We are a consumer brand that sells radio sets and spares to people learning to fly by video. We want a mini FPV quadcopter drone for them, built under contract and sold with its battery.

1. Volume: 20,000 a year.
2. It fits a case of 200 x 200 x 70 mm, ready to fly, antenna up.
3. Ready to fly it weighs under 100 g.
4. It flies for 0.13 h (just under 8 minutes) with the camera running, at 18.5 W on average.
5. On a fresh battery, full throttle lifts at least 1.3 times its weight.
6. It takes our battery: one lithium polymer cell, 3.7 V, 660 mAh, 25C, 41 x 24.2 x 7 mm, 17 g, with a two-pin plug of 2.0 mm pitch. Cells vary, and swell to 7.5 mm. The battery changes without tools.
7. It takes our camera with video transmitter: 18.03 wide, 16.83 deep, 16.55 mm high, 4.4 g, 3 to 5.2 V, 460 mA, with a soft antenna on a short cable.
8. It takes our receiver: 18.8 x 12.8 x 3.4 mm, 2 g, 3 to 6 V, 40 mA, serial output.
9. Flown into a flat wall at 1.5 m/s from any side, its blades do not touch the wall.
10. It survives a 1 m fall onto a hard floor.
11. Owners replace motors, propellers and whatever breaks in a bump with a small screwdriver, and never solder.
12. The pilot can tell front from rear in flight.
13. Use is indoors or in calm, dry air.

The maker is a general contract manufacturer for small electronics. It has milling, turning, die casting, circuit board assembly, sheet metal work, plastics and rubber moulding, printing, foam converting and finishing, and the usual suppliers of motors, connectors and fasteners.

# The design

**What 100 g and one small cell allow**

I budget 74.5 g, so each motor carries 18.6 g in hover. The cell holds 0.66 Ah x 3.7 V = 2.44 Wh. At 18.5 W that lasts 0.132 h, with nothing left over. The cell gives at most 25 x 0.66 = 16.5 A.

Three load cases matter: full throttle, a bump at 1.5 m/s (½ x 0.0745 x 1.5² = 0.08 J) and the 1 m fall (0.73 J), which may land on one corner.

**Motors and propellers**

Brushless motors last longer, but each needs a three-phase bridge of six switches. A brushed motor needs one switch and one diode. I take brushed coreless motors, 8.5 x 20 mm, with the propeller directly on the shaft, and make the motor a plug-in spare.

The propeller is 65 mm across. A 75 mm one, with the motors moved out along their arms to keep its tips clear of the canopy, would bring the guards to about 200 mm across and leave no room in the case.

| Per motor | Torque | Current |
|---|---|---|
| Hover | 1.1 mN m | 1.4 A |
| Continuous rating | 1.6 mN m | 2.2 A |
| Full throttle at 3.7 V | 2.0 mN m | about 2.7 A |
| Stall | 5 mN m | 6.5 A |

Full throttle is above the continuous rating, so it is for bursts. It lifts about 34 g a motor. A fresh cell sags to about 3.4 V under all four, which leaves 34 x (3.4/3.7)² = 29 g each, or 115 g in all.

The propellers are moulded in nylon. Three crush ribs on a 0.9 mm circle grip the 1 mm shaft. At full throttle they must hold 2 mN m / 0.5 mm = 4 N, and whether they still do once the nylon has crept is to be tested. The front pair is orange and the rear pair clear, to mark the nose for the pilot.

**Where everything sits**

The motors stand 81 mm apart lengthwise and 90 mm across, a diagonal of 121 mm. The extra width keeps the blade tips about 4 mm clear of the canopy, seen from above. A square 81 mm pattern would leave practically nothing.

Electronics go above a flat plate and the battery below it. With the battery on top, the owner would have to remove the canopy to change it. The receiver already reaches 13.2 mm above the plate, and an 8.2 mm battery pocket would bring that to 21.4 mm, through the roof. Below, the cell slides in from the tail, and its middle lies 0.5 mm from the centre of the motor pattern.

**The plate**

One 1.5 mm plate of 7075-T6 aluminium carries everything. It covers about 2,900 mm² and weighs 12 g. A moulded polycarbonate frame of equal bending stiffness would be about 4.7 mm thick and weigh 16 g. Carbon laminate would save 5 g, but it is outside the maker's trades and each outline would have to be routed. At 20,000 a year a die pierces and blanks the aluminium from strip. Tumbling takes off the edges that would chafe leads, and the plate is anodised black.

An arm is 6.5 mm wide and about 40 mm long from motor to root, with a section modulus of 6.5 x 1.5² / 6 = 2.4 mm³. Thrust of 0.33 N stresses it to about 5.5 MPa. At a yield of 500 MPa it starts to bend for good at 30 N, forty times the drone's weight.

**Rubber that holds the motor and lands**

A screwed clamp would need its own damping and a separate foot. One EPDM moulding does all three jobs. It buttons into the 11.2 mm ring at the arm's end, grips the motor with 0.2 mm of squeeze on diameter, and ends in a hollow foot 17.5 mm below the plate's top. The leads leave under the motor and climb through a window on the inner side.

**Guards that come off alone**

Guards made in one with the frame would turn every cracked rim into a new frame. Four separate polycarbonate guards each catch on an arm's ring with two hooks and take one screw. Three low spokes pass under the blades and turn up to a rim 1.6 mm above the propeller hub. The nearest spoke stands about 5 mm outside the blade tips. Each rim covers only the outward sides, which saves weight and leaves the blades open toward the body.

**Canopy, camera and antenna**

The canopy is an ABS roof 1.2 mm thick on three posts, with open sides. Use is dry, so nothing needs sealing, and fingers reach the plugs. The camera's two boards stand between crush ribs in an ABS holder, and ribs in the roof squeeze a foam pad onto them. The antenna leans back 44 degrees. Its tip is then 62 mm above the floor, where an upright one would reach 67 mm.

**A cradle for cells that vary**

The ABS cradle has two straps around a pocket of 25 x 8.2 mm. A moulded leaf presses the cell down, with an estimated 3 N at 7 mm thickness. A 0.4 mm ridge behind the cell's shoulder keeps it in, at an estimated 7 N of pull. Both forces are to be tested. In a pocket 7.5 mm deep the ridge would leave 7.1 mm under the rails at the tail, and a swollen cell would be squeezed on its way in and out, which can set it on fire. The other 0.7 mm lets it pass with 0.3 mm of play. The cradle clears the floor by 4.2 mm.

**Circuit and leads**

The flight board is four-layer glass epoxy on foam tape. The cell can sag below the camera's 3 V at full throttle, so a step-up converter supplies 5 V at 0.6 A; camera and receiver take 0.5 A. Four stalled motors would ask for 26 A, so the controller holds the total under 16.5 A and stops the motors when a propeller is blocked. A 15 A fuse takes a short circuit. Camera, receiver, light socket and the controller itself are fed through one transistor switch. Plugging in the cell turns it on, and the controller then holds it on.

Motor leads run under the arms, held by cloth tape, through notches in the cradle and up through slots in the plate to side-entry sockets. Sockets of this 1.25 mm pitch are usually rated about 1 A and carry 1.4 A in hover, so their heating is to be tested. A series rated for 2.2 A, whose plug still passes the slots and the gap under the board, must replace them. The board stands 4 mm up, so that a 3 mm high motor plug passes beneath it.

**Assembly and repair**

Holders go into the plate first, then motors and leads, board, receiver, camera holder and camera. The antenna is fed through the canopy. Three screws from below then clamp cradle, plate, camera holder and canopy together. Guards, propellers and battery follow.

To change a motor, the owner removes the battery, propeller and guard, unwinds the tape, and undoes the three body screws so that the plug can pass the cradle. Those screws also free the canopy. I accept that for having only three.

**Check against the brief**

- Volume: not shown yet. Stamping, moulding and die-cutting the main pieces suits it, but the mould cavities and assembly hours for 20,000 drones, with 80,000 guards, are still to be worked out.
- Size: met, about 174 x 183 x 62 mm.
- Mass: met, 74.5 g budgeted. The aluminium plate may bring it to about 79 g, and arms and feet that take the fall to 88 g, to be weighed.
- Flight time: missed in practice. At an estimated 22,000 rpm a motor needs about 2.6 V, so hover takes 4 x 1.43 A x 2.6 V = 15 W, plus 3 W for electronics. That agrees with 18.5 W, but 0.13 h empties the cell, and a 10 % reserve leaves about 7 minutes. Arms and feet that take the fall may bring the drone to 88 g, where hover takes 15 x (88 / 74.5)^1.5 = 19 W, 22 W with the electronics, and the flight lasts about 6 minutes. Will the buyer accept that, or a cell of 22 W x 0.13 h / 3.7 V / 0.9 = 0.86 Ah? That cell would weigh about 17 x 0.86 / 0.66 = 22 g and need a larger cradle, and its extra 5 g must come out of the same 88 g.
- Lift: to be tested. By estimate a fresh cell lifts 1.5 times the budgeted weight and 1.45 times 79 g, but at 88 g just the 1.3 asked for. It fades as the cell drains.
- Battery: missed, because its plug is overloaded. A 7 mm cell fits and changes without tools. A swollen 7.5 mm one has 8.2 - 0.4 = 7.8 mm between the ridge and the rails at the tail, and passes. The leaf's tip meets its rounded nose 0.5 mm below the top, so the push it takes is to be tested. The battery's plug series is rated 2 A and carries 5 A on average, about 0.25 W a contact at 10 milliohms. It is a wearing part, and its temperature is to be tested. It can melt and burn, so drone and cell need a pair rated for 22 W / 3.3 V = 7 A, hover at 88 g on a nearly empty cell, and bursts of 4 x 2.7 A for the motors and 1 A for the electronics, 12 A in all, which the buyer must approve. There is no cell protection chip; the controller watches the voltage, and the owner must unplug after flight. A cell run flat can catch fire when charged, so at 3.0 V, once the throttle has been at zero or the motors off for 5 s, the controller stops the motors and switches off all else, itself included. A little current still leaks, hence the unplugging.
- Camera and receiver: met for size and supply. The camera's 18.03 mm stand in an 18.4 mm tray, the receiver clears the roof by about 3 mm, and both run on 5 V, with 0.5 A of the 0.6 A. The converter must hold its voltage within 4 % to respect the camera's 5.2 V. The camera makes up to 2.3 W of heat beside ABS, so its temperature on the ground, in still air, is to be tested.
- Wall: probably missed. The worst case is a corner-on hit, with 5 mm before a spoke meets a blade. Stopping 0.084 J in 5 mm takes 17 N on average. At 16 mm above the spokes that stresses all three, 1.8 x 2 mm each, to about 75 MPa, and polycarbonate yields near 60 MPa. Stiffer spokes, set further out, must be worked out within the same 88 g and the case, then tested.
- Fall: missed by this sum, and to be tested. One arm stores only about 0.08 J before it yields, against 0.73 J, so a landing on one foot may bend it. A flat landing can bring the cradle down on the floor. Thicker arms and softer, taller feet must take the fall and keep the cell off the floor, to be worked out within 115 / 1.3 = 88 g and the case's last 8 mm. At 88 g the fall brings 0.86 J and even an arm twice as thick would store only 0.16 J, so drops onto one foot must show whether the feet take the rest.
- Repair: met for motors, propellers and guards, with no soldering, though a motor takes the steps above and fresh tape. Canopy, camera and cradle come off with the three body screws. The drone's half of the battery connector is soldered to the flight board, so when it wears out the owner has to change the board. A bent plate means moving every part to a new one, with a fresh pad under the board.
- Front and rear: to be tested. The colours differ, but how far off they show on turning propellers is not known.
- Dry use: met; the sides are open.

**A plug that can burn and arms that bend**

The model below doesn't have the motor sockets rated for 2.2 A, the battery connector rated for 7 A, the arms and feet that take the fall, the stiffer guards, or the larger cell. All of them hold up release, except the larger cell, which is the buyer's choice.

design.py (build123d, millimetres) builds the pieces and their assembly, and ends with product, the parts list, where each made piece names the folder of its shop programs. Its other words: bodies: what moves as one, the first standing still; joins: how the copies of a body hold; joints: a tree, each at 0 in the pose drawn; flexible: thin and springy; cables: drawn only; order: each copy with the way it comes from, and how far; show: about six seconds of the product at work; in_place: wound, tied or threaded where it sits; yearly: how many are made in a year; spec: the ratings, loads, sizes and flows of such a product; drives: what moves each axis; tools: tool points with their payload; balances: it walks, flies, swims or balances. Part 1 of 2:

FILE: design.py
"""121 mm brushed FPV training quadcopter. The nose points to -x, its left side to -y."""
import functools
import math

from build123d import *


# ---- Layout. Heights of airframe pieces count from the deck, the top of the X plate.
DECK = 17.5
MOTOR_X, MOTOR_Y = 40.5, 45
ARM_SWEEP = 41  # of each arm, from the cross axis
CORNERS = {"front right": (-1, 1), "rear left": (1, -1), "front left": (-1, -1), "rear right": (1, 1)}  # motors 1 to 4
HAND = {"front right": 1, "rear left": 1, "front left": -1, "rear right": -1}  # 1: anticlockwise from above
BLADE_ANGLE = {"front right": 41, "rear left": 40, "front left": 141, "rear right": 137}
DRAFT = 1
LEAN = math.tan(math.radians(DRAFT))
SHUT_OFF = 3  # lean of the edges along which the halves of a mould shut on each other
SHUT_LEAN = math.tan(math.radians(SHUT_OFF))

# ---- Screws: pan head, cross recess, self-tapping 1.7 x 8
SCREW_D, SCREW_L, SCREW_HEAD_D, SCREW_HEAD_H = 1.7, 8, 3.2, 1.4
PILOT_D, CLEAR_D, PILOT_LEAD = 1.35, 1.9, 0.3
FRONT_POSTS = [(-28.7, -7), (-28.7, 7)]
REAR_POST = (24.5, 0)
POSTS = [*FRONT_POSTS, REAR_POST]

# ---- X plate
PLATE_T = 1.5
NOSE_X, TAIL_X = -33, 27.5
PLATE_SIDE = [(NOSE_X, 9), (-18, 17.5), (-15, 16.5), (-2, 16.3), (16, 14), (TAIL_X, 6.5)]  # half outline of the middle
ARM_W, ARM_L, ARM_BLEND = 6.5, 48, 2
RING_R, RING_BORE = 8.8, 11.2
NOTCH_R, NOTCH_W = 8.2, 10  # the two seats of a guard's hooks; their rounded ends lie beyond the hooks' sides
GUARD_SCREW_AT, LOBE_R = 9.2, 2.2
CORNER_R = 1
LEAD_SLOTS = [(x, y) for x in (-8.2, 12) for y in (-8.6, 8.6)]  # a motor plug passes each, and then out between plate and flight board
LEAD_SLOT, LEAD_SLOT_R = (6, 4.8), 1.2
PLATE_WINDOWS = [(-21, 11, 5), (19.5, 10, 3.5)]  # x, length across, width

# ---- Motor: coreless 8520. Heights from the can's front face.
CAN_D, CAN_L, CAN_WALL, CAN_TOP = 8.5, 20, 0.35, 6.8
SHAFT_D, SHAFT_OUT, SHAFT_PLAY = 1, 5, 0.04
VENT_D, VENT_AT = 0.9, 3
TUBE_D, TUBE_BORE, TUBE_NOSE, TUBE_END = 2.6, 2, 0.4, -15
BUSH_L = 1.5
MAGNET_D, MAGNET_L = 6.2, 13
COIL_D, COIL_BORE, COIL_TOP, COIL_END = 7.5, 6.5, -1.5, -16.5
COMMUTATOR_D, COMMUTATOR_DISC, COMMUTATOR_END = 1.8, 1, -18.5
CAP_T, BRUSH_POST_AT, BRUSH = 1.2, 2.8, (3.6, 0.15, 0.7)

# ---- Rubber motor holder
COLLAR_D, COLLAR_H, STEP_D, STEP_H = 14.8, 1.7, 11.4, 2.7
CUP_D, CUP_BORE, BEAD_D, BEAD_H = RING_BORE, CAN_D - 0.2, 12.6, 1.6
GROOVE_D, GROOVE_W = RING_BORE + 0.4, PLATE_T - 0.2  # the plate's ring squeezes the groove both ways
SEAT_Z = CAN_TOP - CAN_L
NECK_D, NECK_Z, FOOT_D, FOOT_LIP = 9, -15, 11, 0.7
WELL_D = 6.4  # room for the leads under the motor, open through the foot
WINDOW_W, WINDOW_TOP, WINDOW_FOOT = 4.4, -4.2, -10.8
LEAD_WAY_W, LEAD_WAY_FOOT = 2.4, -15.4

# ---- Propeller: 65 mm, 38 mm pitch. Heights from the hub's underside.
PROP_Z, HUB_H, HUB_D, HUB_FOOT_D = 7.6, 7.3, 4.4, 3.9
PROP_BORE, PROP_GRIP, RIB_R, PROP_VENT = 1.1, 0.9, 0.2, 0.7  # three crush ribs grip the shaft
PROP_SEAT = CAN_TOP + SHAFT_OUT - PROP_Z  # the shaft's end stops on a shoulder, which keeps the hub off the motor
BLADE_Z, BLADE_LAND = 3.9, 0.35  # nylon blades with blunt edges, since thin polycarbonate ones would not fill
BLADE = [  # radius, leading edge, trailing edge, blade angle, thickness
    (1.2, 1.2, -1.3, 32, 1.3), (4, 1.9, -2.9, 32, 1.2), (8, 2.6, -3.8, 28, 1), (14, 3.2, -4.1, 22, 0.9),
    (20, 3.2, -3.8, 17, 0.85), (26, 2.8, -3, 13, 0.8), (32.4, 1.9, -1.8, 11, 0.7)]

# ---- Guard. x runs outward along the arm.
RIM_R, RIM_ARC_R, RIM_CORNER_R, RIM_END = 39.5, 88, 11, 1.8
RIM_W, RIM_H, RIM_TOP = 1.5, 2, 16.5
SPOKE_ANGLE, SPOKE_W, SPOKE_EDGE, RIM_BLEND = 45, 1.8, 0.45, 2
ROOT_BLEND, MIDDLE_ROOT, CORNER_ROOT = 2.5, 11.6, 10.4  # the spokes flare into the hub, and the flares end at these radii
SPOKE_TOP = [(9.5, -0.4), (21, 0.8), (31, 2.8), (38, 5), (42, 7.6), (43.7, 11.5), (44.2, RIM_TOP - RIM_H)]  # radius and height on a corner spoke
SPOKE_UNDER = [(9.5, -2.5), (21, -1.2), (31, 0.7), (38.5, 2.9), (44, 5.8), (45.7, 10.5), (46.2, RIM_TOP - RIM_H + 0.5)]
GUARD_HUB = [(12.6, 0), (11.9, 2.4), (5.6, 10.4), (-5.6, 10.4), (-10.3, 4.4)]
LOOP_R, GUARD_WALL, GUARD_FLOOR, GUARD_TOP, GUARD_PLAY = 11.8, 1, 1.2, -0.1, 0.2
FLOOR_BORE = BEAD_D + 0.8
SKIRT_FOOT, SKIRT_TAPER, SKIRT_ROOT_W = -7.7, 0.4, 11
HOOK_W, HOOK_TOP, BARB, BARB_Z, HOOK_GAP = 7.2, 2.6, 0.6, 0.2, 1
GUARD_BOSS_D, GUARD_BOSS_FOOT = 4, -SCREW_L - 0.3
LEAD_GAP = 3  # the hub is open under the arm, so that it goes on and off past the motor's leads
GUARD_PARTING = -PLATE_T - 0.2

# ---- Canopy
CANOPY_WALL, ROOF_FULLNESS = 1.2, 0.9
ROOF = [  # x, half width, height at which the arch springs, crown
    (NOSE_X, 7.8, 11.8, 15.3), (-32.4, 8.5, 11.9, 16.5), (-30, 9.7, 12.4, 18.3), (-26, 11.7, 13, 20.1), (-21, 13.6, 13.2, 21.2),
    (-13, 15, 13.4, 21.8), (-5, 14.6, 13.8, 21.3), (3, 12.9, 14, 20), (11, 10.5, 13, 17.9), (19, 8, 11, 15.3),
    (25, 6.6, 8.6, 13.1), (28.5, 5.5, 7.4, 11.6), (30.7, 3.5, 6.8, 10.3), (31.6, 1.2, 6.6, 9.3)]
EAVES = [(-29.5, 14.9), (-24, 15.3), (-18, 14.7), (-11, 14.8), (-4, 15.4), (4, 15.7), (11, 14.8), (18, 12.8), (25, 10), (33, 7.7)]  # the lower edge, seen from the side
PILLAR_X, PILLAR_TOP = -31.7, 13.1
SPINE = [(-31, 17.3), (-27, 20.3), (-20, 22.2), (-12, 22.7), (-2, 21.9), (10, 19.2), (19, 15.9), (25, 12.7)]
SPINE_W, SPINE_FLANK, SPINE_DEPTH = 3, 35, 2.5  # its flat top, and its flanks' angle from upright
EAVES_BEAD_R, EAVES_BEAD_SUNK = 1.2, 1
ANTENNA_AT, ANTENNA_LEAN = (-4.2, 0, 26.4), 44  # middle of the boss's mouth; from upright
BOSS_D, BOSS_FOOT_Z, BOSS_SHOULDER, ANTENNA_GRIP = 7.2, 18.5, 1.2, 0.2
POST_D, PILOT_TOP = 3.5, 6.4
FIN_T, FIN_L, FIN_FOOT = 1.1, 3.4, 5.5  # steadies the tail on its post
LENS_Z, LENS_HOLE, CHIN_W, SEAM = 8.3, 10, 12.5, 0.15

# ---- Camera holder
TRAY_X, TRAY_W, TRAY_H, TRAY_WALL = (-25.1, -16.4), 20.8, 2.8, 1.2
EYE_D, EYE_H = 5.6, 3
CRUSH_R, CRUSH_BITE, CRUSH_AT = 0.5, 0.05, 6  # crush ribs in the tray take up the camera's play

# ---- Camera with 5.8 GHz transmitter, 18.03 x 16.83 x 16.55. x counts from the lens's front.
CAMERA_W, CAMERA_L, CAMERA_H, CAMERA_X = 18.03, 16.83, 16.55, -32.9
LENS_D, LENS_L, LENS_MOUNT = 9.6, 3.6, 10.6
CAMERA_BOARDS, CAMERA_BOARD_T = (9.2, 14.3), 0.8
SLEEVE_D, SLEEVE_IN, SLEEVE_OUT, WHIP_D, WHIP_OUT = 4.4, 5, 8.5, 3.1, 23.5
SLEEVE_WALL = 0.5
CAMERA_PAD, CAMERA_PAD_FITTED, ROOF_RIB_T = (7, 8, 2), 1.3, 1.1  # two ribs in the roof squeeze a foam pad onto the camera's boards
CAMERA_TOP = TRAY_WALL + CAMERA_H
BOARD_MIDDLES = [CAMERA_X + x + CAMERA_BOARD_T / 2 for x in CAMERA_BOARDS]
CAMERA_FRONT, CAMERA_BACK = CAMERA_X + CAMERA_BOARDS[0], CAMERA_X + CAMERA_BOARDS[1] + CAMERA_BOARD_T

# ---- Battery, 3.7 V 660 mAh 25C, and its cradle
CELL_X, CELL_L, CELL_W, CELL_T, CELL_TAPE = -21, 41, 24.2, 7, 5
RAIL_H, RAIL_W, CRADLE_WALL = 2.5, 1.8, 1.1
STRAPS, STRAP_W, STRAP_BLEND, STRAP_LEAD = (-8.2, 13.8), 5.2, 1, (0.9, 0.4)
POCKET_W, POCKET_H = CELL_W + 0.8, CELL_T + 1.2  # room for a wide or swollen cell, also on its way over the catch
CRADLE_EYE_D, CRADLE_SEAT = 5.6, 0.9
LEAD_NOTCH = (2.2, 0.9)  # over each strap, where the side is deep
BAR_W, BAR_H = 2, 2.2
# The leaf is drawn free, into the cell. It presses the cell onto the straps and behind the catch, with 2.3 N at 6.8 thick and 4.5 N at 7.5
LEAF_W, LEAF_T, LEAF_PAD_X, LEAF_PRELOAD, LEAF_TIP = (19, 12), 1.1, 7.8, 0.9, (2.6, 1.4)
LEAF_LAND = 0.9  # the tip's ramp reaches up to the top of a cell that rides in over the catch, and thins to this to clear the plate
CATCH_W, CATCH_H = 14, 0.4  # a ridge on the rear strap, behind the cell's shoulder
STOP_W, STOP_T, STOP_H = 9, 1.2, 6.5  # the cell's nose seats against it; a gusset runs from its middle to the front bar
PH_PITCH, PH_PLUG, PH_SOCKET = 2, (6.8, 5.6, 3.4), (8.6, 6.6, 4.6)  # JST PH 2.0: length, width, height
PH_PLACE = Location((39, -0.5, 16), (0, 0, 140))

# ---- Flight board, receiver and their pads
BOARD_X, BOARD_L, BOARD_W, BOARD_T, BOARD_R = 1.8, 33.6, 26, 0.8, 0.8
BOARD_PAD, RX_PAD, PAD_R = (20, 10, 4), (7, 11, 5), 1  # a motor plug passes under the board
BARO_PAD = (5, 5, 4)  # it hangs under the receiver, with its bare face just above the barometer's vent
BOARD_Z = DECK + BOARD_PAD[2]
BOARD_TOP = BOARD_Z + BOARD_T
RX_X, BARO_AT = 2, (6.9, 3.6)
RX_L, RX_W, RX_T = 18.8, 12.8, 0.8
RX_Z = BOARD_TOP + RX_PAD[2]
# Side-entry sockets and plugs to Molex PicoBlade, 1.25 mm pitch. The mouth looks along +x of the piece.
PITCH, SOCKET_L, SOCKET_H, SOCKET_SIDE, WING = 1.25, 4.2, 3.4, 1.5, (2.2, 1.5, 2.9)
PLUG_IN, PLUG_OUT, PLUG_H, PIN_Z = 3, 1.1, 2.2, 1.7
PLUG_GRIP = 0.04  # a plug is this much wider than its socket
SOCKETS = {  # pins, x and y of the mouth on the board, the way it looks
    "front right": (2, -4.3, 12.8, 90), "rear left": (2, 4.7, -12.8, -90), "front left": (2, -4.3, -12.8, -90), "rear right": (2, 4.7, 12.8, 90),
    "camera": (3, -16.2, -8, 180), "receiver": (4, 16.2, -7.4, 0), "lights": (2, -12.4, 12.8, 90)}
BATTERY_PADS, WIRE_HOLE = {"plus": (14.3, 5.5), "minus": (14.3, 9)}, 1.15

# ---- Leads and the cloth tape that holds them
LEAD_D, SIGNAL_D, POWER_D, COAX_D = 0.7, 0.6, 1.6, 1.1
RADIATOR_L = 31  # the bare core of the receiver's antenna, a quarter wave at 2.44 GHz
WRAP_AT, WRAP_L, WRAP_T = -21, 13, 0.3

UP = (Align.CENTER, Align.CENTER, Align.MIN)
DOWN = (Align.CENTER, Align.CENTER, Align.MAX)


def arm_angle(corner):
    sx, sy = CORNERS[corner]
    return math.degrees(math.atan2(sy * math.cos(math.radians(ARM_SWEEP)), sx * math.sin(math.radians(ARM_SWEEP))))


def arm(corner, z=0.0):
    """The frame on a motor's axis, with x outward along its arm."""
    sx, sy = CORNERS[corner]
    return Location((sx * MOTOR_X, sy * MOTOR_Y, z), (0, 0, arm_angle(corner)))


def both_sides(half):
    """A closed outline from its half at +y."""
    return [*half, *((x, -y) for x, y in reversed(half) if y)]


# ---------------------------------------------------------------- X plate
def ring_outline(play=0.0):
    """The end of an arm: a ring with a lobe for the guard's screw."""
    with BuildSketch() as ring:
        Circle(RING_R + play)
        with Locations((GUARD_SCREW_AT, 0)):
            Circle(LOBE_R + play)
        fillet(ring.vertices().filter_by(lambda v: abs(v.Y) > 0.5), 6)
    return ring.sketch


def arm_outline():
    with BuildSketch() as notches:
        Rectangle(NOTCH_W, 3 * RING_R)
        Circle(NOTCH_R, mode=Mode.SUBTRACT)
        fillet(notches.vertices().filter_by(lambda v: abs(v.Y) < RING_R), CORNER_R)
    ring = ring_outline()
    with BuildSketch() as outline:
        add(ring)
        Rectangle(ARM_L, ARM_W, align=(Align.MAX, Align.CENTER))
        fillet(outline.vertices().filter_by(lambda v: -RING_R < v.X < 0 and abs(abs(v.Y) - ARM_W / 2) < 0.01), 2 * ARM_BLEND)
        add(notches.sketch, mode=Mode.SUBTRACT)
    return outline.sketch


@functools.cache
def make_x_plate():
    one_arm = arm_outline()
    with BuildPart() as plate:
        with BuildSketch() as outline:
            Polygon(*both_sides(PLATE_SIDE)[::-1], align=None)
            with Locations(*(arm(c) for c in CORNERS)):
                add(one_arm)
            fillet(outline.vertices().filter_by(lambda v: abs(v.Y) < 20 and v.X > NOSE_X + 1), ARM_BLEND)
            fillet(outline.vertices().filter_by(lambda v: abs(v.X - NOSE_X) < 0.01), CORNER_R)
            with Locations(*LEAD_SLOTS):
                RectangleRounded(*LEAD_SLOT, LEAD_SLOT_R, mode=Mode.SUBTRACT)
            for x, length, width in PLATE_WINDOWS:
                with Locations((x, 0)):
                    SlotOverall(length, width, rotation=90, mode=Mode.SUBTRACT)
        extrude(amount=-PLATE_T)
        with Locations(*(arm(c) for c in CORNERS)):
            Hole(RING_BORE / 2)
            with Locations((GUARD_SCREW_AT, 0)):
                Hole(CLEAR_D / 2)
        with Locations(*POSTS):
            Hole(CLEAR_D / 2)
    return plate.part


# ---------------------------------------------------------------- Motor holder
def holder_hollows():
    """The motor's seat with the well under it, as a half section."""
    return [(0, STEP_H), (CUP_BORE / 2 + 0.3, STEP_H), (CUP_BORE / 2, STEP_H - 0.5), (CUP_BORE / 2, SEAT_Z), (WELL_D / 2, SEAT_Z),
            (WELL_D / 2, NECK_Z - 0.5), (FOOT_D / 2 - 1.2, -DECK), (0, -DECK)]


@functools.cache
def make_motor_holder():
    with BuildPart() as holder:
        with BuildSketch(Plane.XZ) as side:
            Polygon((0, -DECK), (FOOT_D / 2, -DECK), (FOOT_D / 2, FOOT_LIP - DECK), (NECK_D / 2, NECK_Z), (CUP_D / 2, NECK_Z + 1.8),
                    (CUP_D / 2, -PLATE_T - BEAD_H), (BEAD_D / 2, -PLATE_T - 0.6), (BEAD_D / 2, -GROOVE_W), (GROOVE_D / 2, -GROOVE_W), (GROOVE_D / 2, 0),
                    (COLLAR_D / 2, 0), (COLLAR_D / 2, COLLAR_H), (STEP_D / 2, COLLAR_H), (STEP_D / 2, STEP_H), (0, STEP_H), align=None)
            for r, z, radius in ((COLLAR_D / 2, COLLAR_H, 1.2), (STEP_D / 2, STEP_H, 0.7), (CUP_D / 2, NECK_Z + 1.8, 2), (NECK_D / 2, NECK_Z, 0.6)):
                fillet(side.vertices().sort_by_distance((r, z, 0))[0], radius)
            Polygon(*holder_hollows()[::-1], align=None, mode=Mode.SUBTRACT)
        revolve(axis=Axis.Z)
        with BuildSketch(Plane.YZ):
            with Locations((0, (WINDOW_TOP + WINDOW_FOOT) / 2)):
                RectangleRounded(WINDOW_W, WINDOW_TOP - WINDOW_FOOT, 0.7)
        extrude(amount=CUP_D, both=True, mode=Mode.SUBTRACT)
        with BuildSketch(Plane.YZ):  # the leads' way into the inner window
            with Locations((0, (WINDOW_TOP + LEAD_WAY_FOOT) / 2 - 1)):
                RectangleRounded(LEAD_WAY_W, WINDOW_TOP - LEAD_WAY_FOOT - 2, 0.7)
        extrude(amount=-CUP_D, mode=Mode.SUBTRACT)
    return holder.part


# ---------------------------------------------------------------- Motor
def tube(outside, bore, z0, z1):
    with BuildPart() as sleeve:
        with BuildSketch(Plane.XY.offset(z0)):
            Circle(outside / 2)
            Circle(bore / 2, mode=Mode.SUBTRACT)
        extrude(amount=z1 - z0)
    return sleeve.part


def make_motor_can():
    with BuildPart() as can:
        Cylinder(CAN_D / 2, CAN_L, align=DOWN)
        fillet(can.edges().sort_by(Axis.Z)[-1], 0.4)
        with Locations((0, 0, -0.5)):
            Cylinder(CAN_D / 2 - CAN_WALL, CAN_L, align=DOWN, mode=Mode.SUBTRACT)
        Cylinder(TUBE_D / 2 + CAN_WALL, -TUBE_END - MAGNET_L, align=DOWN)
        Hole(TUBE_D / 2)
        with PolarLocations(VENT_AT, 3, 60):
            Hole(VENT_D / 2, 1)
    return can.part


def make_motor_tube():
    return tube(TUBE_D, TUBE_BORE, TUBE_END, TUBE_NOSE)


def make_motor_bush():
    return tube(TUBE_BORE, SHAFT_D + SHAFT_PLAY, 0, BUSH_L)


def make_motor_magnet():
    return tube(MAGNET_D, TUBE_D, TUBE_END, TUBE_END + MAGNET_L)


def make_motor_coil():
    return tube(COIL_D, COIL_BORE, COIL_END, COIL_TOP)


def make_motor_commutator():
    with BuildPart() as commutator:
        with Locations((0, 0, COIL_END)):
            Cylinder(COIL_BORE / 2, COMMUTATOR_DISC, align=UP)
            Cylinder(COMMUTATOR_D / 2, COIL_END - COMMUTATOR_END, align=DOWN)
        with Locations((0, 0, COIL_END + COMMUTATOR_DISC)):
            Cylinder(TUBE_BORE / 2, TUBE_END - COIL_END - COMMUTATOR_DISC - 0.1, align=UP)  # thrust collar under the lower bush
        Hole(SHAFT_D / 2, CAN_L)
    return commutator.part


def make_motor_shaft():
    with BuildPart() as shaft:
        with Locations((0, 0, SHAFT_OUT)):
            Cylinder(SHAFT_D / 2, SHAFT_OUT + CAN_L - CAP_T, align=DOWN)
        chamfer(shaft.edges().filter_by(GeomType.CIRCLE), 0.15)
    return shaft.part


def make_motor_end_cap():
    with BuildPart() as cap:
        with Locations((0, 0, -CAN_L)):
            Cylinder(CAN_D / 2 - CAN_WALL, CAP_T, align=UP)
        with BuildSketch(Plane.XY.offset(CAP_T - CAN_L)):
            with PolarLocations(0, 2):
                with Locations((BRUSH_POST_AT, COMMUTATOR_D / 2)):
                    Rectangle(0.8, 1.2)
        extrude(amount=1.6)
    return cap.part


def make_motor_brush():
    with BuildPart() as brush:
        with Locations((BRUSH_POST_AT - 0.4, COMMUTATOR_D / 2, COMMUTATOR_END + 0.7)):
            Box(*BRUSH, align=(Align.MAX, Align.MIN, Align.CENTER))
    return brush.part


# ---------------------------------------------------------------- Propellers
def chord(station, hand):
    """Leading and trailing edge of a blade section, as (y, z)."""
    _, lead, trail, angle, _ = station
    slope = math.tan(math.radians(angle))
    return (hand * lead, BLADE_Z + lead * slope), (hand * trail, BLADE_Z + trail * slope)


@functools.cache
def propeller(hand):
    with BuildPart() as blade:
        for station in BLADE:
            (y0, z0), (y1, z1) = chord(station, hand)
            land, crest = BLADE_LAND / 2, station[4] - BLADE_LAND
            y, z = (y0 + y1) / 2, (z0 + z1) / 2
            with BuildSketch(Plane.YZ.offset(station[0])):
                with BuildLine():
                    Bezier((y0, z0 + land), (y + 0.5 * (y0 - y), z + 0.5 * (z0 - z) + land + 1.5 * crest), (y + 0.5 * (y1 - y), z + 0.5 * (z1 - z) + land + 1.15 * crest), (y1, z1 + land))
                    Polyline((y1, z1 + land), (y1, z1 - land), (y0, z0 - land), (y0, z0 + land))
                make_face()
        loft()
    with BuildPart() as prop:
        with BuildSketch(Plane.XZ) as hub:
            Polygon((0, 0), (HUB_FOOT_D / 2, 0), (HUB_D / 2, BLADE_Z), (HUB_D / 2 - 0.05, HUB_H), (0, HUB_H), align=None)
            fillet(hub.vertices().sort_by_distance((HUB_D / 2, HUB_H, 0))[0], 0.8)
        revolve(axis=Axis.Z)
        with PolarLocations(0, 2):
            add(blade.part)
        Hole(PROP_VENT / 2, HUB_H + 1)
        with BuildSketch():
            Circle(PROP_BORE / 2)
            with PolarLocations(PROP_GRIP / 2 + RIB_R, 3):
                Circle(RIB_R, mode=Mode.SUBTRACT)
        extrude(amount=PROP_SEAT, mode=Mode.SUBTRACT)
        Cone(PROP_BORE / 2 + 0.3, PROP_VENT / 2, 0.5, align=UP, mode=Mode.SUBTRACT)
    return prop.part


def make_propeller_ccw():
    return propeller(1)


def make_propeller_cw():
    return propeller(-1)


# ---------------------------------------------------------------- Guard
def rim_line(grow=0.0):
    """The rounded square whose outer three sides the rim follows."""
    with BuildSketch() as line:
        Rectangle(4 * RIM_R, 4 * RIM_R)
        for x, y in ((1, 0), (0, 1), (-1, 0), (0, -1)):
            with Locations(Location(((RIM_R - RIM_ARC_R) * x, (RIM_R - RIM_ARC_R) * y), math.degrees(math.atan2(y, x)) + 180)):
                Circle(RIM_ARC_R + grow, mode=Mode.INTERSECT)
        fillet(line.vertices(), RIM_CORNER_R + grow)
    return line.sketch


@functools.cache
def corner_reach():
    return (Rot(0, 0, SPOKE_ANGLE) * rim_line()).bounding_box().max.X


def spoke_radius(r, reach):
    """A radius of the corner spoke, on a spoke that meets the rim at reach."""
    root, knee = SPOKE_TOP[0][0], SPOKE_TOP[-3][0]
    return r - (corner_reach() - reach) * min((r - root) / (knee - root), 1)


def spoke(reach, root):
    top, under = ([(spoke_radius(r, reach), z) for r, z in line] for line in (SPOKE_TOP, SPOKE_UNDER))
    low, head = SPOKE_UNDER[0][1], (reach - RIM_W / 4, RIM_TOP - 0.4)
    with BuildPart() as body:
        with BuildSketch(Plane.XZ):
            with BuildLine():
                Spline(*top)
                Spline(*under)
                Line(top[0], under[0])
                Polyline(top[-1], head, under[-1])
            make_face()
        extrude(amount=ROOT_BLEND + 0.3, both=True)
        with BuildSketch(Plane.XY.offset(RIM_TOP)) as plan:
            Rectangle(2 * reach, SPOKE_W, align=(Align.MIN, Align.CENTER))
            Rectangle(root, 4 * ROOT_BLEND, align=(Align.MIN, Align.CENTER))
            fillet(plan.vertices().filter_by(lambda v: abs(v.X - root) < 0.01 and abs(v.Y) < SPOKE_W), ROOT_BLEND)
        extrude(amount=low - 1 - RIM_TOP, taper=0.6 * DRAFT, mode=Mode.INTERSECT)
        fillet(body.edges().filter_by(lambda e: e.length > 20), SPOKE_EDGE)
    return body.part


def rim_blend():
    """A corner spoke flares into the rim above it."""
    reach, foot = corner_reach(), RIM_TOP - RIM_H
    with BuildPart() as blend:
        with BuildSketch(Plane.XY.offset(foot + 0.3)):
            with Locations((reach - RIM_CORNER_R, 0)):
                Circle(RIM_CORNER_R + RIM_W / 2 - 0.3)
                Circle(RIM_CORNER_R - RIM_W / 2 + 0.1, mode=Mode.SUBTRACT)
        extrude(amount=-RIM_BLEND - 0.3, taper=2 * DRAFT)
        with BuildSketch(Plane.YZ.offset(reach)) as flare:
            with Locations((0, foot + 0.1)):
                Rectangle(SPOKE_W - 0.2, 2 * RIM_BLEND, align=(Align.CENTER, Align.MAX))
                Rectangle(SPOKE_W + 2 * RIM_BLEND + 0.2, 1, align=(Align.CENTER, Align.MIN))
            fillet(flare.vertices().filter_by(lambda v: abs(v.X) < SPOKE_W and v.Y > foot), RIM_BLEND)
        extrude(amount=RIM_W, both=True, mode=Mode.INTERSECT)
    return blend.part


HOOK_R = NOTCH_R + 0.1
U_FLOOR = SKIRT_FOOT + GUARD_WALL


def hook_gap():
    """The slit between a hook and its skirt, as a half section."""
    inner, outer = HOOK_R + GUARD_WALL, LOOP_R - GUARD_WALL
    with BuildSketch() as gap:
        Polygon((inner + 0.1, U_FLOOR), (outer - SKIRT_TAPER + 0.05, U_FLOOR), (outer, GUARD_PARTING), (outer, HOOK_TOP + 1), (inner - 0.08, HOOK_TOP + 1), align=None)
        fillet(gap.vertices().group_by(Axis.Y)[0], 0.45)
    return gap.sketch


def hook_outline():
    """A hook seen from outside: widest at the parting, and tapering to its foot and its top."""
    foot = SKIRT_FOOT - 1
    with BuildSketch() as outline:
        Polygon(*((x, z) for z, x in both_sides([(foot, HOOK_W / 2 - SHUT_LEAN * (GUARD_PARTING - foot)), (GUARD_PARTING, HOOK_W / 2), (HOOK_TOP + 1, HOOK_W / 2 - 0.4)])), align=None)
    return outline.sketch


def skirt_outline():
    """A skirt seen from outside: it flares from the hook's foot into the hub."""
    with BuildSketch() as outline:
        Polygon(*((x, z) for z, x in both_sides([(U_FLOOR + 0.6, HOOK_W / 2 - 0.3), (-PLATE_T - GUARD_FLOOR - 0.5, SKIRT_ROOT_W / 2 - 0.6), (GUARD_PARTING, SKIRT_ROOT_W / 2 - 0.4)])), align=None)
    return outline.sketch


def spring_hook():
    """A U spring at +y: the skirt goes down from the loop, and the hook comes up inside it and catches over the plate."""
    gap, inner, taper, flare = hook_gap(), HOOK_R + GUARD_WALL, hook_outline(), skirt_outline()
    with BuildPart() as hook:
        with BuildSketch(Plane.XZ) as section:
            Polygon((HOOK_R + 0.1, SKIRT_FOOT), (LOOP_R - SKIRT_TAPER, SKIRT_FOOT), (LOOP_R, GUARD_PARTING), (inner + 0.3, GUARD_PARTING), (inner + 0.3, HOOK_TOP),
                    (HOOK_R + 0.2, HOOK_TOP), (HOOK_R - BARB, BARB_Z + 0.55), (HOOK_R - BARB, BARB_Z), (HOOK_R, BARB_Z), align=None)
            fillet(section.vertices().group_by(Axis.Y)[0], 0.9)
            add(gap, mode=Mode.SUBTRACT)
        revolve(axis=Axis.Z, revolution_arc=180)
        with BuildSketch(Plane.XZ):
            add(taper)
        extrude(amount=-2 * LOOP_R, mode=Mode.INTERSECT)
    with BuildPart() as skirt:
        with BuildSketch(Plane.XZ):
            Polygon((LOOP_R - GUARD_WALL - SKIRT_TAPER, SKIRT_FOOT), (LOOP_R - SKIRT_TAPER, SKIRT_FOOT), (LOOP_R, GUARD_PARTING), (LOOP_R - GUARD_WALL, GUARD_PARTING), align=None)
        revolve(axis=Axis.Z, revolution_arc=180)
        with BuildSketch(Plane.XZ):
            add(flare)
        extrude(amount=-2 * LOOP_R, mode=Mode.INTERSECT)
        add(hook.part)
    return skirt.part


@functools.cache
def make_guard():
    outer, inner, seat = rim_line(RIM_W / 2), rim_line(-RIM_W / 2), ring_outline(GUARD_PLAY)
    middle, corner, blend, hook = spoke(RIM_R, MIDDLE_ROOT), spoke(corner_reach(), CORNER_ROOT), rim_blend(), spring_hook()
    with BuildPart() as rim:
        with BuildSketch(Plane.XY.offset(RIM_TOP - RIM_H)):
            add(outer)
            add(inner, mode=Mode.SUBTRACT)
            with Locations((RIM_END, 0)):
                Rectangle(2 * RIM_R, 3 * RIM_R, align=(Align.MIN, Align.CENTER), mode=Mode.INTERSECT)
        extrude(amount=RIM_H)
        fillet(rim.edges().filter_by(GeomType.CIRCLE), 0.35)
    with BuildPart() as guard:
        with BuildSketch(Plane.XY.offset(GUARD_TOP)) as hub:
            Polygon(*both_sides(GUARD_HUB), align=None)
            with BuildSketch(mode=Mode.PRIVATE) as loops:
                Circle(LOOP_R)
                Rectangle(SKIRT_ROOT_W, 3 * LOOP_R, mode=Mode.INTERSECT)
            add(loops.sketch)
        extrude(amount=-GUARD_TOP - PLATE_T - GUARD_FLOOR)
        add(middle)
        for side in (1, -1):
            add([corner, blend], rotation=(0, 0, side * SPOKE_ANGLE))
        add(rim.part)
        with BuildSketch(Plane.XY.offset(-PLATE_T)):  # seat for the plate's ring, with a gap for the arm
            add(seat)
            Polygon((-RING_R + 3, ARM_W / 2 + 3.4), (-LOOP_R, ARM_W / 2 - 0.3), (-LOOP_R, 0.3 - ARM_W / 2), (-RING_R + 3, -ARM_W / 2 - 3.4), align=None)
        extrude(amount=2 * PLATE_T, mode=Mode.SUBTRACT)
        with BuildSketch():  # opening for the holder, and room for the hooks to spring
            Circle(LOOP_R - GUARD_WALL)
            Rectangle(HOOK_W + 2 * HOOK_GAP, 3 * LOOP_R, mode=Mode.INTERSECT)
            Circle(FLOOR_BORE / 2)
            Rectangle(LOOP_R, LEAD_GAP, align=(Align.MAX, Align.CENTER))
        extrude(amount=HOOK_TOP + 1, both=True, mode=Mode.SUBTRACT)
        with PolarLocations(0, 2):
            add(hook)
        with Locations((GUARD_SCREW_AT, 0, -PLATE_T)):
            Cone(GUARD_BOSS_D / 2 - 0.15, GUARD_BOSS_D / 2, -GUARD_BOSS_FOOT - PLATE_T, align=DOWN)
            CounterSinkHole(PILOT_D / 2, PILOT_D / 2 + PILOT_LEAD, SCREW_L, 90)
    return guard.part


# ---------------------------------------------------------------- Canopy
def even(rows, count=28):
    """Rows at even steps, on curves that pass through the given ones and never overshoot them."""
    steps = [math.hypot(b[0] - a[0], 3 * (b[1] - a[1])) for a, b in zip(rows, rows[1:])]
    rates = [[(v - u) / h for u, v in zip(a, b)] for a, b, h in zip(rows, rows[1:], steps)]
    slopes = [rates[0], *([2 * p * q / (p + q) if p * q > 0 else 0 for p, q in zip(a, b)] for a, b in zip(rates, rates[1:])), rates[-1]]
    out = []
    for i in range(count):
        s, k = i * sum(steps) / (count - 1), 0
        while k < len(steps) - 1 and s > steps[k]:
            s, k = s - steps[k], k + 1
        t, h = s / steps[k], steps[k]
        out.append([(1 + 2 * t) * (1 - t) ** 2 * a + t * (1 - t) ** 2 * h * p + t * t * (3 - 2 * t) * b + t * t * (t - 1) * h * q
                    for a, b, p, q in zip(rows[k], rows[k + 1], slopes[k], slopes[k + 1])])
    return out


def leaning(x):
    """A plane across the aircraft that leans back by the draft."""
    return Plane(origin=(x, 0, 0), x_dir=(0, 1, 0), z_dir=(1, 0, -LEAN))


@functools.cache
def hood(wall=0.0):
    """The canopy as a solid that reaches down past the deck; with a wall, the room inside it."""
    rows = ROOF
    if wall:
        rows = []
        for a, b, c in zip(ROOF[1:-2], ROOF[2:-1], ROOF[3:]):
            run = c[0] - a[0]
            rows.append((b[0], b[1] - wall * math.hypot(1, (c[1] - a[1]) / run), b[2] - wall / 4, b[3] - wall * math.hypot(1, (c[3] - a[3]) / run)))
        _, half, spring, crown = ROOF[1]
        rows[0:0] = [(NOSE_X + wall, half - wall, spring - wall / 4, crown - wall)]
        rows[-1] = (ROOF[-1][0] - 1.2 * wall, 1.2, rows[-1][2], ROOF[-1][3] - 0.4 * wall)
    with BuildPart() as body:
        for x, half, spring, crown in even(rows):
            foot, high = -1 - wall, spring + (crown - spring) * 4 / 3
            wide = half + LEAN * (spring - foot)
            with BuildSketch(leaning(x)):
                with BuildLine():
                    Bezier((half, spring), (half * ROOF_FULLNESS, high), (-half * ROOF_FULLNESS, high), (-half, spring))
                    Polyline((-half, spring), (-wide, foot), (wide, foot), (half, spring))
                make_face()
        loft()
    return body.part


def antenna_plane(along=0.0):
    return Plane(origin=ANTENNA_AT, x_dir=(0, 1, 0), z_dir=(math.sin(math.radians(ANTENNA_LEAN)), 0, math.cos(math.radians(ANTENNA_LEAN)))).offset(along)


def antenna_boss(wall=0.0):
    """Its front leans with the antenna, and its back stands upright so that it leaves the mould."""
    mouth, r, z = antenna_plane(-wall), BOSS_D / 2 - wall, BOSS_FOOT_Z - wall
    fore, aft = mouth.from_local_coords((0, r)), mouth.from_local_coords((0, -r))
    x0, x, x1 = fore.X - (fore.Z - z) * math.tan(math.radians(ANTENNA_LEAN)), mouth.origin.X, aft.X + 0.3
    rims = []
    for plane, half, front, back in ((mouth, r, r, -r), (Plane(origin=(x, 0, z), x_dir=(0, 1, 0), z_dir=(0, 0, 1)), r + 0.3, x - x0, x - x1)):
        frame = [plane.from_local_coords(p) for p in ((half, 0), (half, front), (0, front), (-half, front), (-half, 0), (-half, back), (0, back), (half, back), (half, 0))]
        rims.append(Wire([Edge.make_bezier(*frame[k:k + 3], weights=[1, BOSS_SHOULDER if k < 4 else math.sqrt(0.5), 1]) for k in (0, 2, 4, 6)]))  # square-shouldered in front, round behind
    return Solid.make_loft(rims, ruled=True)


def antenna_hole():
    """Through the boss's top, with an upright flat at each side, where the mould's halves meet."""
    middle, bore = antenna_plane(-CANOPY_WALL / 2), SLEEVE_D - ANTENNA_GRIP
    with BuildPart() as hole:
        with Locations(middle.origin):
            Box(0.8 * CANOPY_WALL, bore + 0.02, BOSS_D)
        with Locations(middle.location):
            Box(BOSS_D, BOSS_D, CANOPY_WALL, mode=Mode.INTERSECT)
            Cylinder(bore / 2, CANOPY_WALL)
    return hole.part


def canopy_spine():
    with BuildPart() as spine:
        with BuildLine(Plane.XZ) as crest:
            Spline(*SPINE)
        line = crest.line.edge()
        with BuildSketch(Plane(origin=line @ 0, x_dir=(0, 1, 0), z_dir=line % 0)) as section:
            foot = SPINE_W + 2 * SPINE_DEPTH * math.tan(math.radians(SPINE_FLANK))
            Trapezoid(foot, SPINE_DEPTH, 90 - SPINE_FLANK, align=(Align.CENTER, Align.MAX))
            fillet(section.vertices().group_by(Axis.Y)[-1], 0.5)
        sweep(path=line)
    return spine.part


def eaves_beads():
    """A bead along each side of the lower edge; it sinks into the shell at nose and tail."""
    edge = (hood() - under_eaves()).edges().filter_by(lambda e: e.center().Y > 1 and e.length > 40)[0]
    first, *spots, last = sorted((edge @ (k / 20) for k in range(21)), key=lambda p: p.X)[1:-2]
    hidden = Vector(0, 1.6 * EAVES_BEAD_R, 0)
    with BuildPart() as beads:
        with BuildLine() as path:
            Spline(first - hidden, *(p - (0, EAVES_BEAD_SUNK, 0) for p in spots), last - hidden)
        with BuildSketch(Plane(origin=path.line @ 0, x_dir=(path.line % 0).cross(Vector(0, 1, 0)), z_dir=path.line % 0)):
            Circle(EAVES_BEAD_R)
        sweep(path=path.line)
        mirror(about=Plane.XZ)
    return beads.part


@functools.cache
def canopy_skin():
    parts = hood(), canopy_spine(), antenna_boss(), eaves_beads()
    with BuildPart() as skin:
        for part in parts:
            add(part)
    return skin.part


@functools.cache
def canopy_room():
    room, boss = hood(CANOPY_WALL), antenna_boss(CANOPY_WALL)
    with BuildPart() as hollow:
        add(room)
        add(boss)
    return hollow.part


def under_eaves(reach=50):
    """All that lies below the canopy's lower edge: its open sides."""
    with BuildPart() as below:
        with BuildSketch(Plane.XZ):
            with BuildLine():
                pillar = Line((PILLAR_X, 0), (PILLAR_X + SHUT_LEAN * PILLAR_TOP, PILLAR_TOP))
                eaves = Spline(*EAVES)
                TangentArc(eaves @ 0, pillar @ 1, tangent=-(eaves % 0))
                Polyline(EAVES[-1], (reach, EAVES[-1][1]), (reach, -reach), (-reach, -reach), (-reach, 0), (PILLAR_X, 0))
            make_face()
        extrude(amount=reach, both=True)
    return below.part


def nose_opening():
    """The arch over the lens, and the notch that the camera holder's chin fills."""
    with BuildPart() as opening:
        with BuildSketch(leaning(NOSE_X)):
            foot = CHIN_W / 2 + SHUT_LEAN * (LENS_Z + 1)
            Polygon((-foot, -1), (foot, -1), (CHIN_W / 2, LENS_Z), (-CHIN_W / 2, LENS_Z), align=None)
            with Locations((0, LENS_Z)):
                Circle(LENS_HOLE / 2)
        extrude(amount=CANOPY_WALL + 0.5)
    return opening.part


def canopy_posts():
    """The three screw posts, the tail fin and the ribs over the camera, running up into the roof."""
    with BuildPart() as posts:
        with BuildSketch(Plane.XY.offset(FIN_FOOT)):
            with Locations(REAR_POST):
                Rectangle(FIN_L, FIN_T, align=(Align.MIN, Align.CENTER))
        extrude(amount=10, taper=-DRAFT)
        with BuildSketch(Plane.XY.offset(CAMERA_TOP + CAMERA_PAD_FITTED)):
            with Locations(*((x, 0) for x in BOARD_MIDDLES)):
                Rectangle(ROOF_RIB_T, CAMERA_PAD[1] + 1)
        extrude(amount=2, taper=-DRAFT)
        for place, foot in [*((p, TRAY_WALL) for p in FRONT_POSTS), (REAR_POST, 0)]:
            with Locations((*place, foot)):
                Cone(POST_D / 2, POST_D / 2 + 0.6 * LEAN * 20, 20, align=UP)
                Cone(PILOT_D / 2, PILOT_D / 2 - 0.01, PILOT_TOP - foot, align=UP, mode=Mode.SUBTRACT)
                Cone(PILOT_D / 2 + PILOT_LEAD, PILOT_D / 2 - 0.1, PILOT_LEAD + 0.1, align=UP, mode=Mode.SUBTRACT)
    return posts.part


@functools.cache
def make_canopy():
    skin, room, inside, posts = canopy_skin(), canopy_room(), hood(CANOPY_WALL / 2), canopy_posts()
    sides, opening, hole = under_eaves(), nose_opening(), antenna_hole()
    with BuildPart() as trimmed:
        add(posts)
        add(inside, mode=Mode.INTERSECT)
    with BuildPart() as canopy:
        add(skin)
        add(room, mode=Mode.SUBTRACT)
        add(sides, mode=Mode.SUBTRACT)
        add(opening, mode=Mode.SUBTRACT)
        add(trimmed.part)
        add(hole, mode=Mode.SUBTRACT)
    return canopy.part


# ---------------------------------------------------------------- Camera holder and camera
@functools.cache
def make_camera_holder():
    x0, x1 = TRAY_X
    half = CHIN_W / 2 - SEAM
    with BuildPart() as holder:
        with BuildSketch(Plane.XZ):  # the chin, flush with the canopy's nose
            top = LENS_Z - SEAM
            Polygon((NOSE_X, 0), (NOSE_X + TRAY_WALL + 2 * LEAN * top, 0), (NOSE_X + TRAY_WALL + LEAN * top, top), (NOSE_X + LEAN * top, top), align=None)
        extrude(amount=CHIN_W, both=True)
        with BuildSketch(Plane.YZ.offset(NOSE_X)):
            Polygon((-half - SHUT_LEAN * top, 0), (half + SHUT_LEAN * top, 0), (half, top), (-half, top), align=None)
            with Locations((0, LENS_Z)):
                Circle(LENS_HOLE / 2, mode=Mode.SUBTRACT)
        extrude(amount=2 * TRAY_WALL, mode=Mode.INTERSECT)
        with BuildSketch():
            with Locations((NOSE_X + TRAY_WALL / 2, 0)):
                Rectangle(x0 - NOSE_X, 2 * half, align=(Align.MIN, Align.CENTER))
        extrude(amount=TRAY_WALL)
        with BuildSketch():
            with Locations(((x0 + x1) / 2, 0)):
                RectangleRounded(x1 - x0, TRAY_W, TRAY_WALL)
        extrude(amount=TRAY_H)
        with BuildSketch(Plane.XY.offset(TRAY_WALL)):
            with Locations(((x0 + x1) / 2, 0)):
                RectangleRounded(x1 - x0 - 2 * TRAY_WALL, TRAY_W - 2 * TRAY_WALL, 0.3)
        extrude(amount=TRAY_H, taper=-DRAFT, mode=Mode.SUBTRACT)
        off = CRUSH_R - CRUSH_BITE
        ribs = [*((x, y) for x in (CAMERA_FRONT - off, CAMERA_BACK + off) for y in (-CRUSH_AT, CRUSH_AT)), *((x, side * (CAMERA_W / 2 + off)) for x in BOARD_MIDDLES for side in (1, -1))]
        with Locations(*((x, y, TRAY_WALL) for x, y in ribs)):
            Cylinder(CRUSH_R, 1, align=UP)
            with Locations((0, 0, 1)):
                Cone(CRUSH_R, CRUSH_R / 4, TRAY_H - TRAY_WALL - 1.1, align=UP)
        with BuildSketch(Plane.XZ.offset(-CRUSH_AT), Plane.XZ.offset(CRUSH_AT)):  # spacers between the boards
            fore, aft = CAMERA_FRONT + CAMERA_BOARD_T - CRUSH_BITE, CAMERA_BACK - CAMERA_BOARD_T + CRUSH_BITE
            Polygon((fore, 0), (aft, 0), (aft, TRAY_WALL + 1), (aft - 0.4, TRAY_H), (fore + 0.4, TRAY_H), (fore, TRAY_WALL + 1), align=None)
        extrude(amount=TRAY_WALL / 2, both=True)
        with Locations(*FRONT_POSTS):  # sockets for the canopy's posts
            Cylinder(EYE_D / 2, EYE_H, align=UP)
            with Locations((0, 0, TRAY_WALL)):
                Cone(POST_D / 2 + 0.1, POST_D / 2 + 0.2, EYE_H - TRAY_WALL, align=UP, mode=Mode.SUBTRACT)
            Hole(CLEAR_D / 2, EYE_H)
    return holder.part

def make_camera_lens():
    with BuildPart() as lens:
        with BuildSketch(Plane.XY):
            Polygon((0.9, 0), (0.9, 2.2), (0.5, 2.2), (0.5, 3), (0, 3.9), (0, LENS_D / 2 - 0.3), (0.3, LENS_D / 2), (LENS_L, LENS_D / 2), (LENS_L, 3.5),
                    (LENS_L + 1, 3.5), (LENS_L + 1, 4.5), (CAMERA_BOARDS[0], 4.5), (CAMERA_BOARDS[0], 0), align=None)
        revolve(axis=Axis.X)
        with BuildSketch(Plane.YZ.offset(CAMERA_BOARDS[0])):
            RectangleRounded(LENS_MOUNT, LENS_MOUNT, 1)
        extrude(amount=-2.5)
    return lens.part


def make_camera_glass():
    with BuildPart() as glass:
        with BuildSketch(Plane.XY):
            with BuildLine():
                RadiusArc((0, 0), (0.6, 2.2), 4.4)
                Polyline((0.6, 2.2), (0.9, 2.2), (0.9, 0), (0, 0))
            make_face()
        revolve(axis=Axis.X)
    return glass.part


def camera_board(x):
    with BuildPart() as board:
        with BuildSketch(Plane.YZ.offset(x)) as outline:
            with Locations((0, TRAY_WALL - LENS_Z)):
                Rectangle(CAMERA_W, CAMERA_H, align=(Align.CENTER, Align.MIN))
            chamfer(outline.vertices().group_by(Axis.Y)[-1], 2.5)
        extrude(amount=CAMERA_BOARD_T)
    return board.part


def make_camera_sensor_board():
    x = CAMERA_BOARDS[0]
    bare = camera_board(x)
    with BuildPart() as board:
        add(bare)
        with BuildSketch(Plane.YZ.offset(x)):  # chip parts beside the lens mount
            with GridLocations(15.4, 1.6, 2, 5):
                Rectangle(1.6, 0.8)
        extrude(amount=-0.7)
        with BuildSketch(Plane.YZ.offset(x + CAMERA_BOARD_T)):  # image processor
            Rectangle(7, 7)
        extrude(amount=1)
        with BuildSketch(Plane.YZ.offset(x + CAMERA_BOARD_T)):  # headers to the transmitter
            with GridLocations(13, 1, 2, 1):
                Rectangle(1.5, 6.5)
        extrude(amount=CAMERA_BOARDS[1] - x - CAMERA_BOARD_T)
    return board.part


def make_camera_transmitter():
    x = CAMERA_BOARDS[1]
    bare = camera_board(x)
    with BuildPart() as board:
        add(bare)
        with BuildSketch(Plane.YZ.offset(x + CAMERA_BOARD_T)):
            with Locations((1.5, 0.5)):  # shield over the radio
                RectangleRounded(10, 9, 0.5)
            with Locations((4, 7.3)):  # channel and power button
                Rectangle(3, 2)
        extrude(amount=CAMERA_L - x - CAMERA_BOARD_T)
    return board.part


def make_antenna_dipole():
    with BuildPart() as dipole:
        with Locations((0, 0, -SLEEVE_IN)):
            Cylinder(SLEEVE_D / 2 - SLEEVE_WALL, SLEEVE_IN + SLEEVE_OUT - SLEEVE_WALL, align=UP)
            Cylinder(0.5, SLEEVE_IN + WHIP_OUT - 1, align=UP)
    return dipole.part


def make_antenna_sleeve():
    dipole = make_antenna_dipole()
    with BuildPart() as antenna:
        with BuildSketch(Plane.XZ) as side:
            Polygon((0, -SLEEVE_IN), (SLEEVE_D / 2 - 0.3, -SLEEVE_IN), (SLEEVE_D / 2, 1 - SLEEVE_IN), (SLEEVE_D / 2, SLEEVE_OUT), (WHIP_D / 2, SLEEVE_OUT + 1.2),
                    (WHIP_D / 2, WHIP_OUT), (0, WHIP_OUT), align=None)
            fillet(side.vertices().filter_by(lambda v: 0 < v.Y < WHIP_OUT - 1), 1.5)
            fillet(side.vertices().sort_by_distance((WHIP_D / 2, WHIP_OUT, 0))[0], 0.3)
        revolve(axis=Axis.Z)
        with Locations((0, 0, WHIP_OUT)):  # the shrunk tube is open at its tip
            Hole(WHIP_D / 2 - SLEEVE_WALL, 1)
        add(dipole, mode=Mode.SUBTRACT)
    return antenna.part


# ---------------------------------------------------------------- Battery and cradle. Heights from the plate's underside.
STRAP_FLOOR = -RAIL_H - POCKET_H
RAIL_Y = POCKET_W / 2 + LEAN * POCKET_H  # inner face of the rails
CRADLE_Y = RAIL_Y + RAIL_W / 2
MOULD_GAP = 0.6  # between a strap and what lies above the cell, seen from above
LEAF_ROOT = STRAPS[0] + STRAP_W / 2 + MOULD_GAP + BAR_W


def strap_outline(grow=0.0):
    """The cell's way through a strap, seen from the front."""
    with BuildSketch() as outline:
        Polygon((-POCKET_W / 2, STRAP_FLOOR - grow), (POCKET_W / 2, STRAP_FLOOR - grow), (RAIL_Y, -RAIL_H), (-RAIL_Y, -RAIL_H), align=None)
        fillet(outline.vertices().group_by(Axis.Y)[0], 0.8)
    return outline.sketch


def strap_side(x):
    """A strap seen from the side, with its blends into the rail."""
    foot, half = STRAP_FLOOR - CRADLE_WALL, STRAP_W / 2
    with BuildSketch() as side:
        Polygon((x - half + 0.15, foot), (x + half - 0.15, foot), (x + half, -RAIL_H), (x - half, -RAIL_H), align=None)
        with Locations((x, -RAIL_H)):
            Rectangle(STRAP_W + 3 * STRAP_BLEND, 1, align=(Align.CENTER, Align.MIN))
        fillet(side.vertices().filter_by(lambda v: abs(v.Y + RAIL_H) < 0.01 and abs(v.X - x) < half + 0.1), STRAP_BLEND)
    return side.sketch


def strap(x):
    """A hoop under the cell; the rear edge of its floor is a lead-in."""
    foot, outer, back = STRAP_FLOOR - CRADLE_WALL, RAIL_Y + RAIL_W, x + STRAP_W / 2
    pocket, side = strap_outline(), strap_side(x)
    with BuildPart() as hoop:
        with BuildSketch(Plane.YZ.offset(x)) as section:
            Polygon((-POCKET_W / 2 - CRADLE_WALL, foot), (POCKET_W / 2 + CRADLE_WALL, foot), (outer, -RAIL_H), (-outer, -RAIL_H), align=None)
            fillet(section.vertices().group_by(Axis.Y)[0], 1.4)
            add(pocket, mode=Mode.SUBTRACT)
        extrude(amount=STRAP_W, both=True)
        with BuildSketch(Plane.XZ):
            add(side)
        extrude(amount=POCKET_W, both=True, mode=Mode.INTERSECT)
        with BuildSketch(Plane.XZ):
            Polygon((back, STRAP_FLOOR - STRAP_LEAD[1]), (back, STRAP_FLOOR + 0.1), (back - STRAP_LEAD[0] * (1 + 0.1 / STRAP_LEAD[1]), STRAP_FLOOR + 0.1), align=None)
        extrude(amount=POCKET_W / 2 - 0.8, both=True, mode=Mode.SUBTRACT)
    return hoop.part


def leaf_line(above):
    """Root, pad and tip of the leaf, so far above its underside."""
    pad = STRAP_FLOOR + CELL_T - LEAF_PRELOAD - 0.1
    return [(LEAF_ROOT, above - BAR_H), (LEAF_PAD_X, pad + above), (LEAF_PAD_X + LEAF_TIP[0], pad + LEAF_TIP[1] + min(above, LEAF_LAND))]


def cell_leaf():
    """Rooted in the bar behind the front strap, it slopes down to a rounded pad, and its tip turns up to let the cell in."""
    under, top = leaf_line(0), leaf_line(LEAF_T)
    with BuildPart() as leaf:
        with BuildSketch(Plane.XZ) as side:
            Polygon((LEAF_ROOT - 0.5, -BAR_H), *under, *top[::-1], (LEAF_ROOT, 0), (LEAF_ROOT - 0.5, 0), align=None)
            fillet(side.vertices().filter_by(lambda v: abs(v.X - LEAF_PAD_X) < 0.01), 2.2)
            fillet(side.vertices().sort_by_distance((*top[0], 0))[0], 0.6)
        extrude(amount=LEAF_W[0], both=True)
        with BuildSketch() as plan:
            Polygon(*both_sides([(LEAF_ROOT - 1, LEAF_W[0] / 2), (under[-1][0], LEAF_W[1] / 2)])[::-1], align=None)
            fillet(plan.vertices().group_by(Axis.X)[-1], 1.5)
        extrude(amount=STRAP_FLOOR, mode=Mode.INTERSECT)
    return leaf.part


def cell_stop():
    nose = FRONT_POSTS[1][0]
    with BuildPart() as stop:
        with BuildSketch(Plane.XY.offset(-RAIL_H)):
            with Locations((CELL_X, 0)):
                Rectangle(STOP_T, STOP_W, align=(Align.MAX, Align.CENTER))
                Rectangle(CELL_X - nose, STOP_T, align=(Align.MAX, Align.CENTER))
        extrude(amount=RAIL_H - STOP_H, taper=DRAFT)
        with BuildSketch(Plane.XZ):
            Polygon((nose, -RAIL_H), (nose, -STOP_H), (CELL_X - STOP_T - 0.5, -STOP_H), align=None)
        extrude(amount=STOP_T, both=True, mode=Mode.SUBTRACT)
    return stop.part


@functools.cache
def make_battery_cradle():
    hoops, leaf, stop = [strap(x) for x in STRAPS], cell_leaf(), cell_stop()
    fore, aft, shoulder = STRAPS[0] - STRAP_W / 2, STRAPS[1] + STRAP_W / 2, CELL_X + CELL_L - CELL_TAPE
    with BuildPart() as cradle:
        with BuildSketch() as frame:
            Polygon(*both_sides([FRONT_POSTS[1], (fore - 3, CRADLE_Y), (aft + 1.4, CRADLE_Y), (REAR_POST[0], 1.5)])[::-1], align=None)
            line = frame.sketch
            offset(amount=RAIL_W / 2)
            offset(line, amount=-RAIL_W / 2, kind=Kind.INTERSECTION, mode=Mode.SUBTRACT)
            with Locations((CELL_X, 0)):
                Rectangle(STOP_T, 2 * (FRONT_POSTS[1][1] + 3), align=(Align.MAX, Align.CENTER))
                Rectangle(CELL_X - FRONT_POSTS[1][0], STOP_T, align=(Align.MAX, Align.CENTER))
            with Locations(*POSTS):
                Circle(CRADLE_EYE_D / 2)
            fillet([v for opening in frame.face().inner_wires() for v in opening.vertices()], CRADLE_WALL / 2)
            fillet(frame.face().outer_wire().vertices().filter_by(lambda v: any(abs(math.dist((v.X, v.Y), p) - CRADLE_EYE_D / 2) < 0.01 for p in POSTS)), RAIL_W)
        extrude(amount=-RAIL_H)
        with Locations((LEAF_ROOT, 0, 0)):
            Box(BAR_W, 2 * CRADLE_Y, BAR_H, align=(Align.MAX, Align.CENTER, Align.MAX))
        add(hoops)
        add(leaf)
        add(stop)
        with BuildSketch(Plane.XZ):  # catch: steep toward the cell, and a ramp from behind
            Polygon((shoulder, STRAP_FLOOR - STRAP_LEAD[1]), (aft - 0.2, STRAP_FLOOR - STRAP_LEAD[1]), (aft - 0.2, STRAP_FLOOR - 0.2), (shoulder + 0.45, STRAP_FLOOR + CATCH_H),
                    (shoulder + 0.35, STRAP_FLOOR + CATCH_H), (shoulder, STRAP_FLOOR), align=None)
        extrude(amount=CATCH_W / 2, both=True)
        with Locations(*(Location((*p, -RAIL_H), (180, 0, 0)) for p in POSTS)):
            CounterBoreHole(CLEAR_D / 2, SCREW_HEAD_D / 2 + 0.15, RAIL_H - CRADLE_SEAT, RAIL_H)
        with BuildSketch(Plane.XZ):  # the motor leads pass under the plate here
            with Locations(*((x, 0) for x in STRAPS)):
                RectangleRounded(LEAD_NOTCH[0], 2 * LEAD_NOTCH[1], 0.5)
        extrude(amount=POCKET_W, both=True, mode=Mode.SUBTRACT)
    return cradle.part


def make_battery():
    with BuildPart() as cell:
        Box(CELL_L - CELL_TAPE, CELL_W, CELL_T, align=(Align.MIN, Align.CENTER, Align.MIN))
        fillet(cell.edges().filter_by(Axis.X), 1.5)
        fillet(cell.faces().sort_by(Axis.X)[0].edges(), 1)
        with Locations(*((CELL_L / 2, side * CELL_W / 2, CELL_T / 2) for side in (1, -1))):
            Box(2 * CELL_L, 0.3, 0.3, mode=Mode.SUBTRACT)  # edge of the folded seam
    return cell.part


def make_battery_head():
    with BuildPart() as head:
        with Locations((CELL_L - CELL_TAPE, 0, CELL_T / 2)):
            Box(CELL_TAPE, CELL_W - 0.6, CELL_T - 1.5, align=(Align.MIN, Align.CENTER, Align.CENTER))
        fillet(head.edges().filter_by(lambda e: e.center().X > CELL_L - CELL_TAPE + 1), 1.2)
    return head.part


def make_battery_plug(slimmer=0.0):
    length, width, height = PH_PLUG
    with BuildPart() as plug:
        with Locations((-2, 0, 0)):
            Box(length, width - 0.6 - slimmer, height, align=(Align.MIN, Align.CENTER, Align.CENTER))
            Box(0.8, width + 0.6, height, align=(Align.MIN, Align.CENTER, Align.CENTER))
        with Locations((0, 0, height / 2)):  # key
            Box(length - 2, 1, 0.5, align=(Align.MIN, Align.CENTER, Align.CENTER))
    return plug.part


def make_battery_socket():
    length, width, height = PH_SOCKET
    plug = make_battery_plug(PLUG_GRIP)
    with BuildPart() as socket:
        Box(length - 3, width, height, align=(Align.MIN, Align.CENTER, Align.CENTER))
        Box(length, width - 2, height - 2, align=(Align.MIN, Align.CENTER, Align.CENTER))
        fillet(socket.edges().filter_by(Axis.X), 0.4)
        add(plug, mode=Mode.SUBTRACT)
    return socket.part


# ---------------------------------------------------------------- Boards, pads, sockets and plugs
def slab(length, width, height, radius):
    with BuildPart() as flat:
        with BuildSketch():
            RectangleRounded(length, width, radius)
        extrude(amount=height)
    return flat.part


def make_flight_board():
    bare = slab(BOARD_L, BOARD_W, BOARD_T, BOARD_R)
    with BuildPart() as board:
        add(bare)
        with Locations(*BATTERY_PADS.values()):
            Hole(WIRE_HOLE / 2, 2 * BOARD_T)
    return board.part


def make_board_pad():
    return slab(*BOARD_PAD, PAD_R)


def make_receiver_pad():
    return slab(*RX_PAD, PAD_R)


def make_camera_pad():
    return slab(*CAMERA_PAD, PAD_R)


def make_barometer_foam():
    return slab(*BARO_PAD, PAD_R)
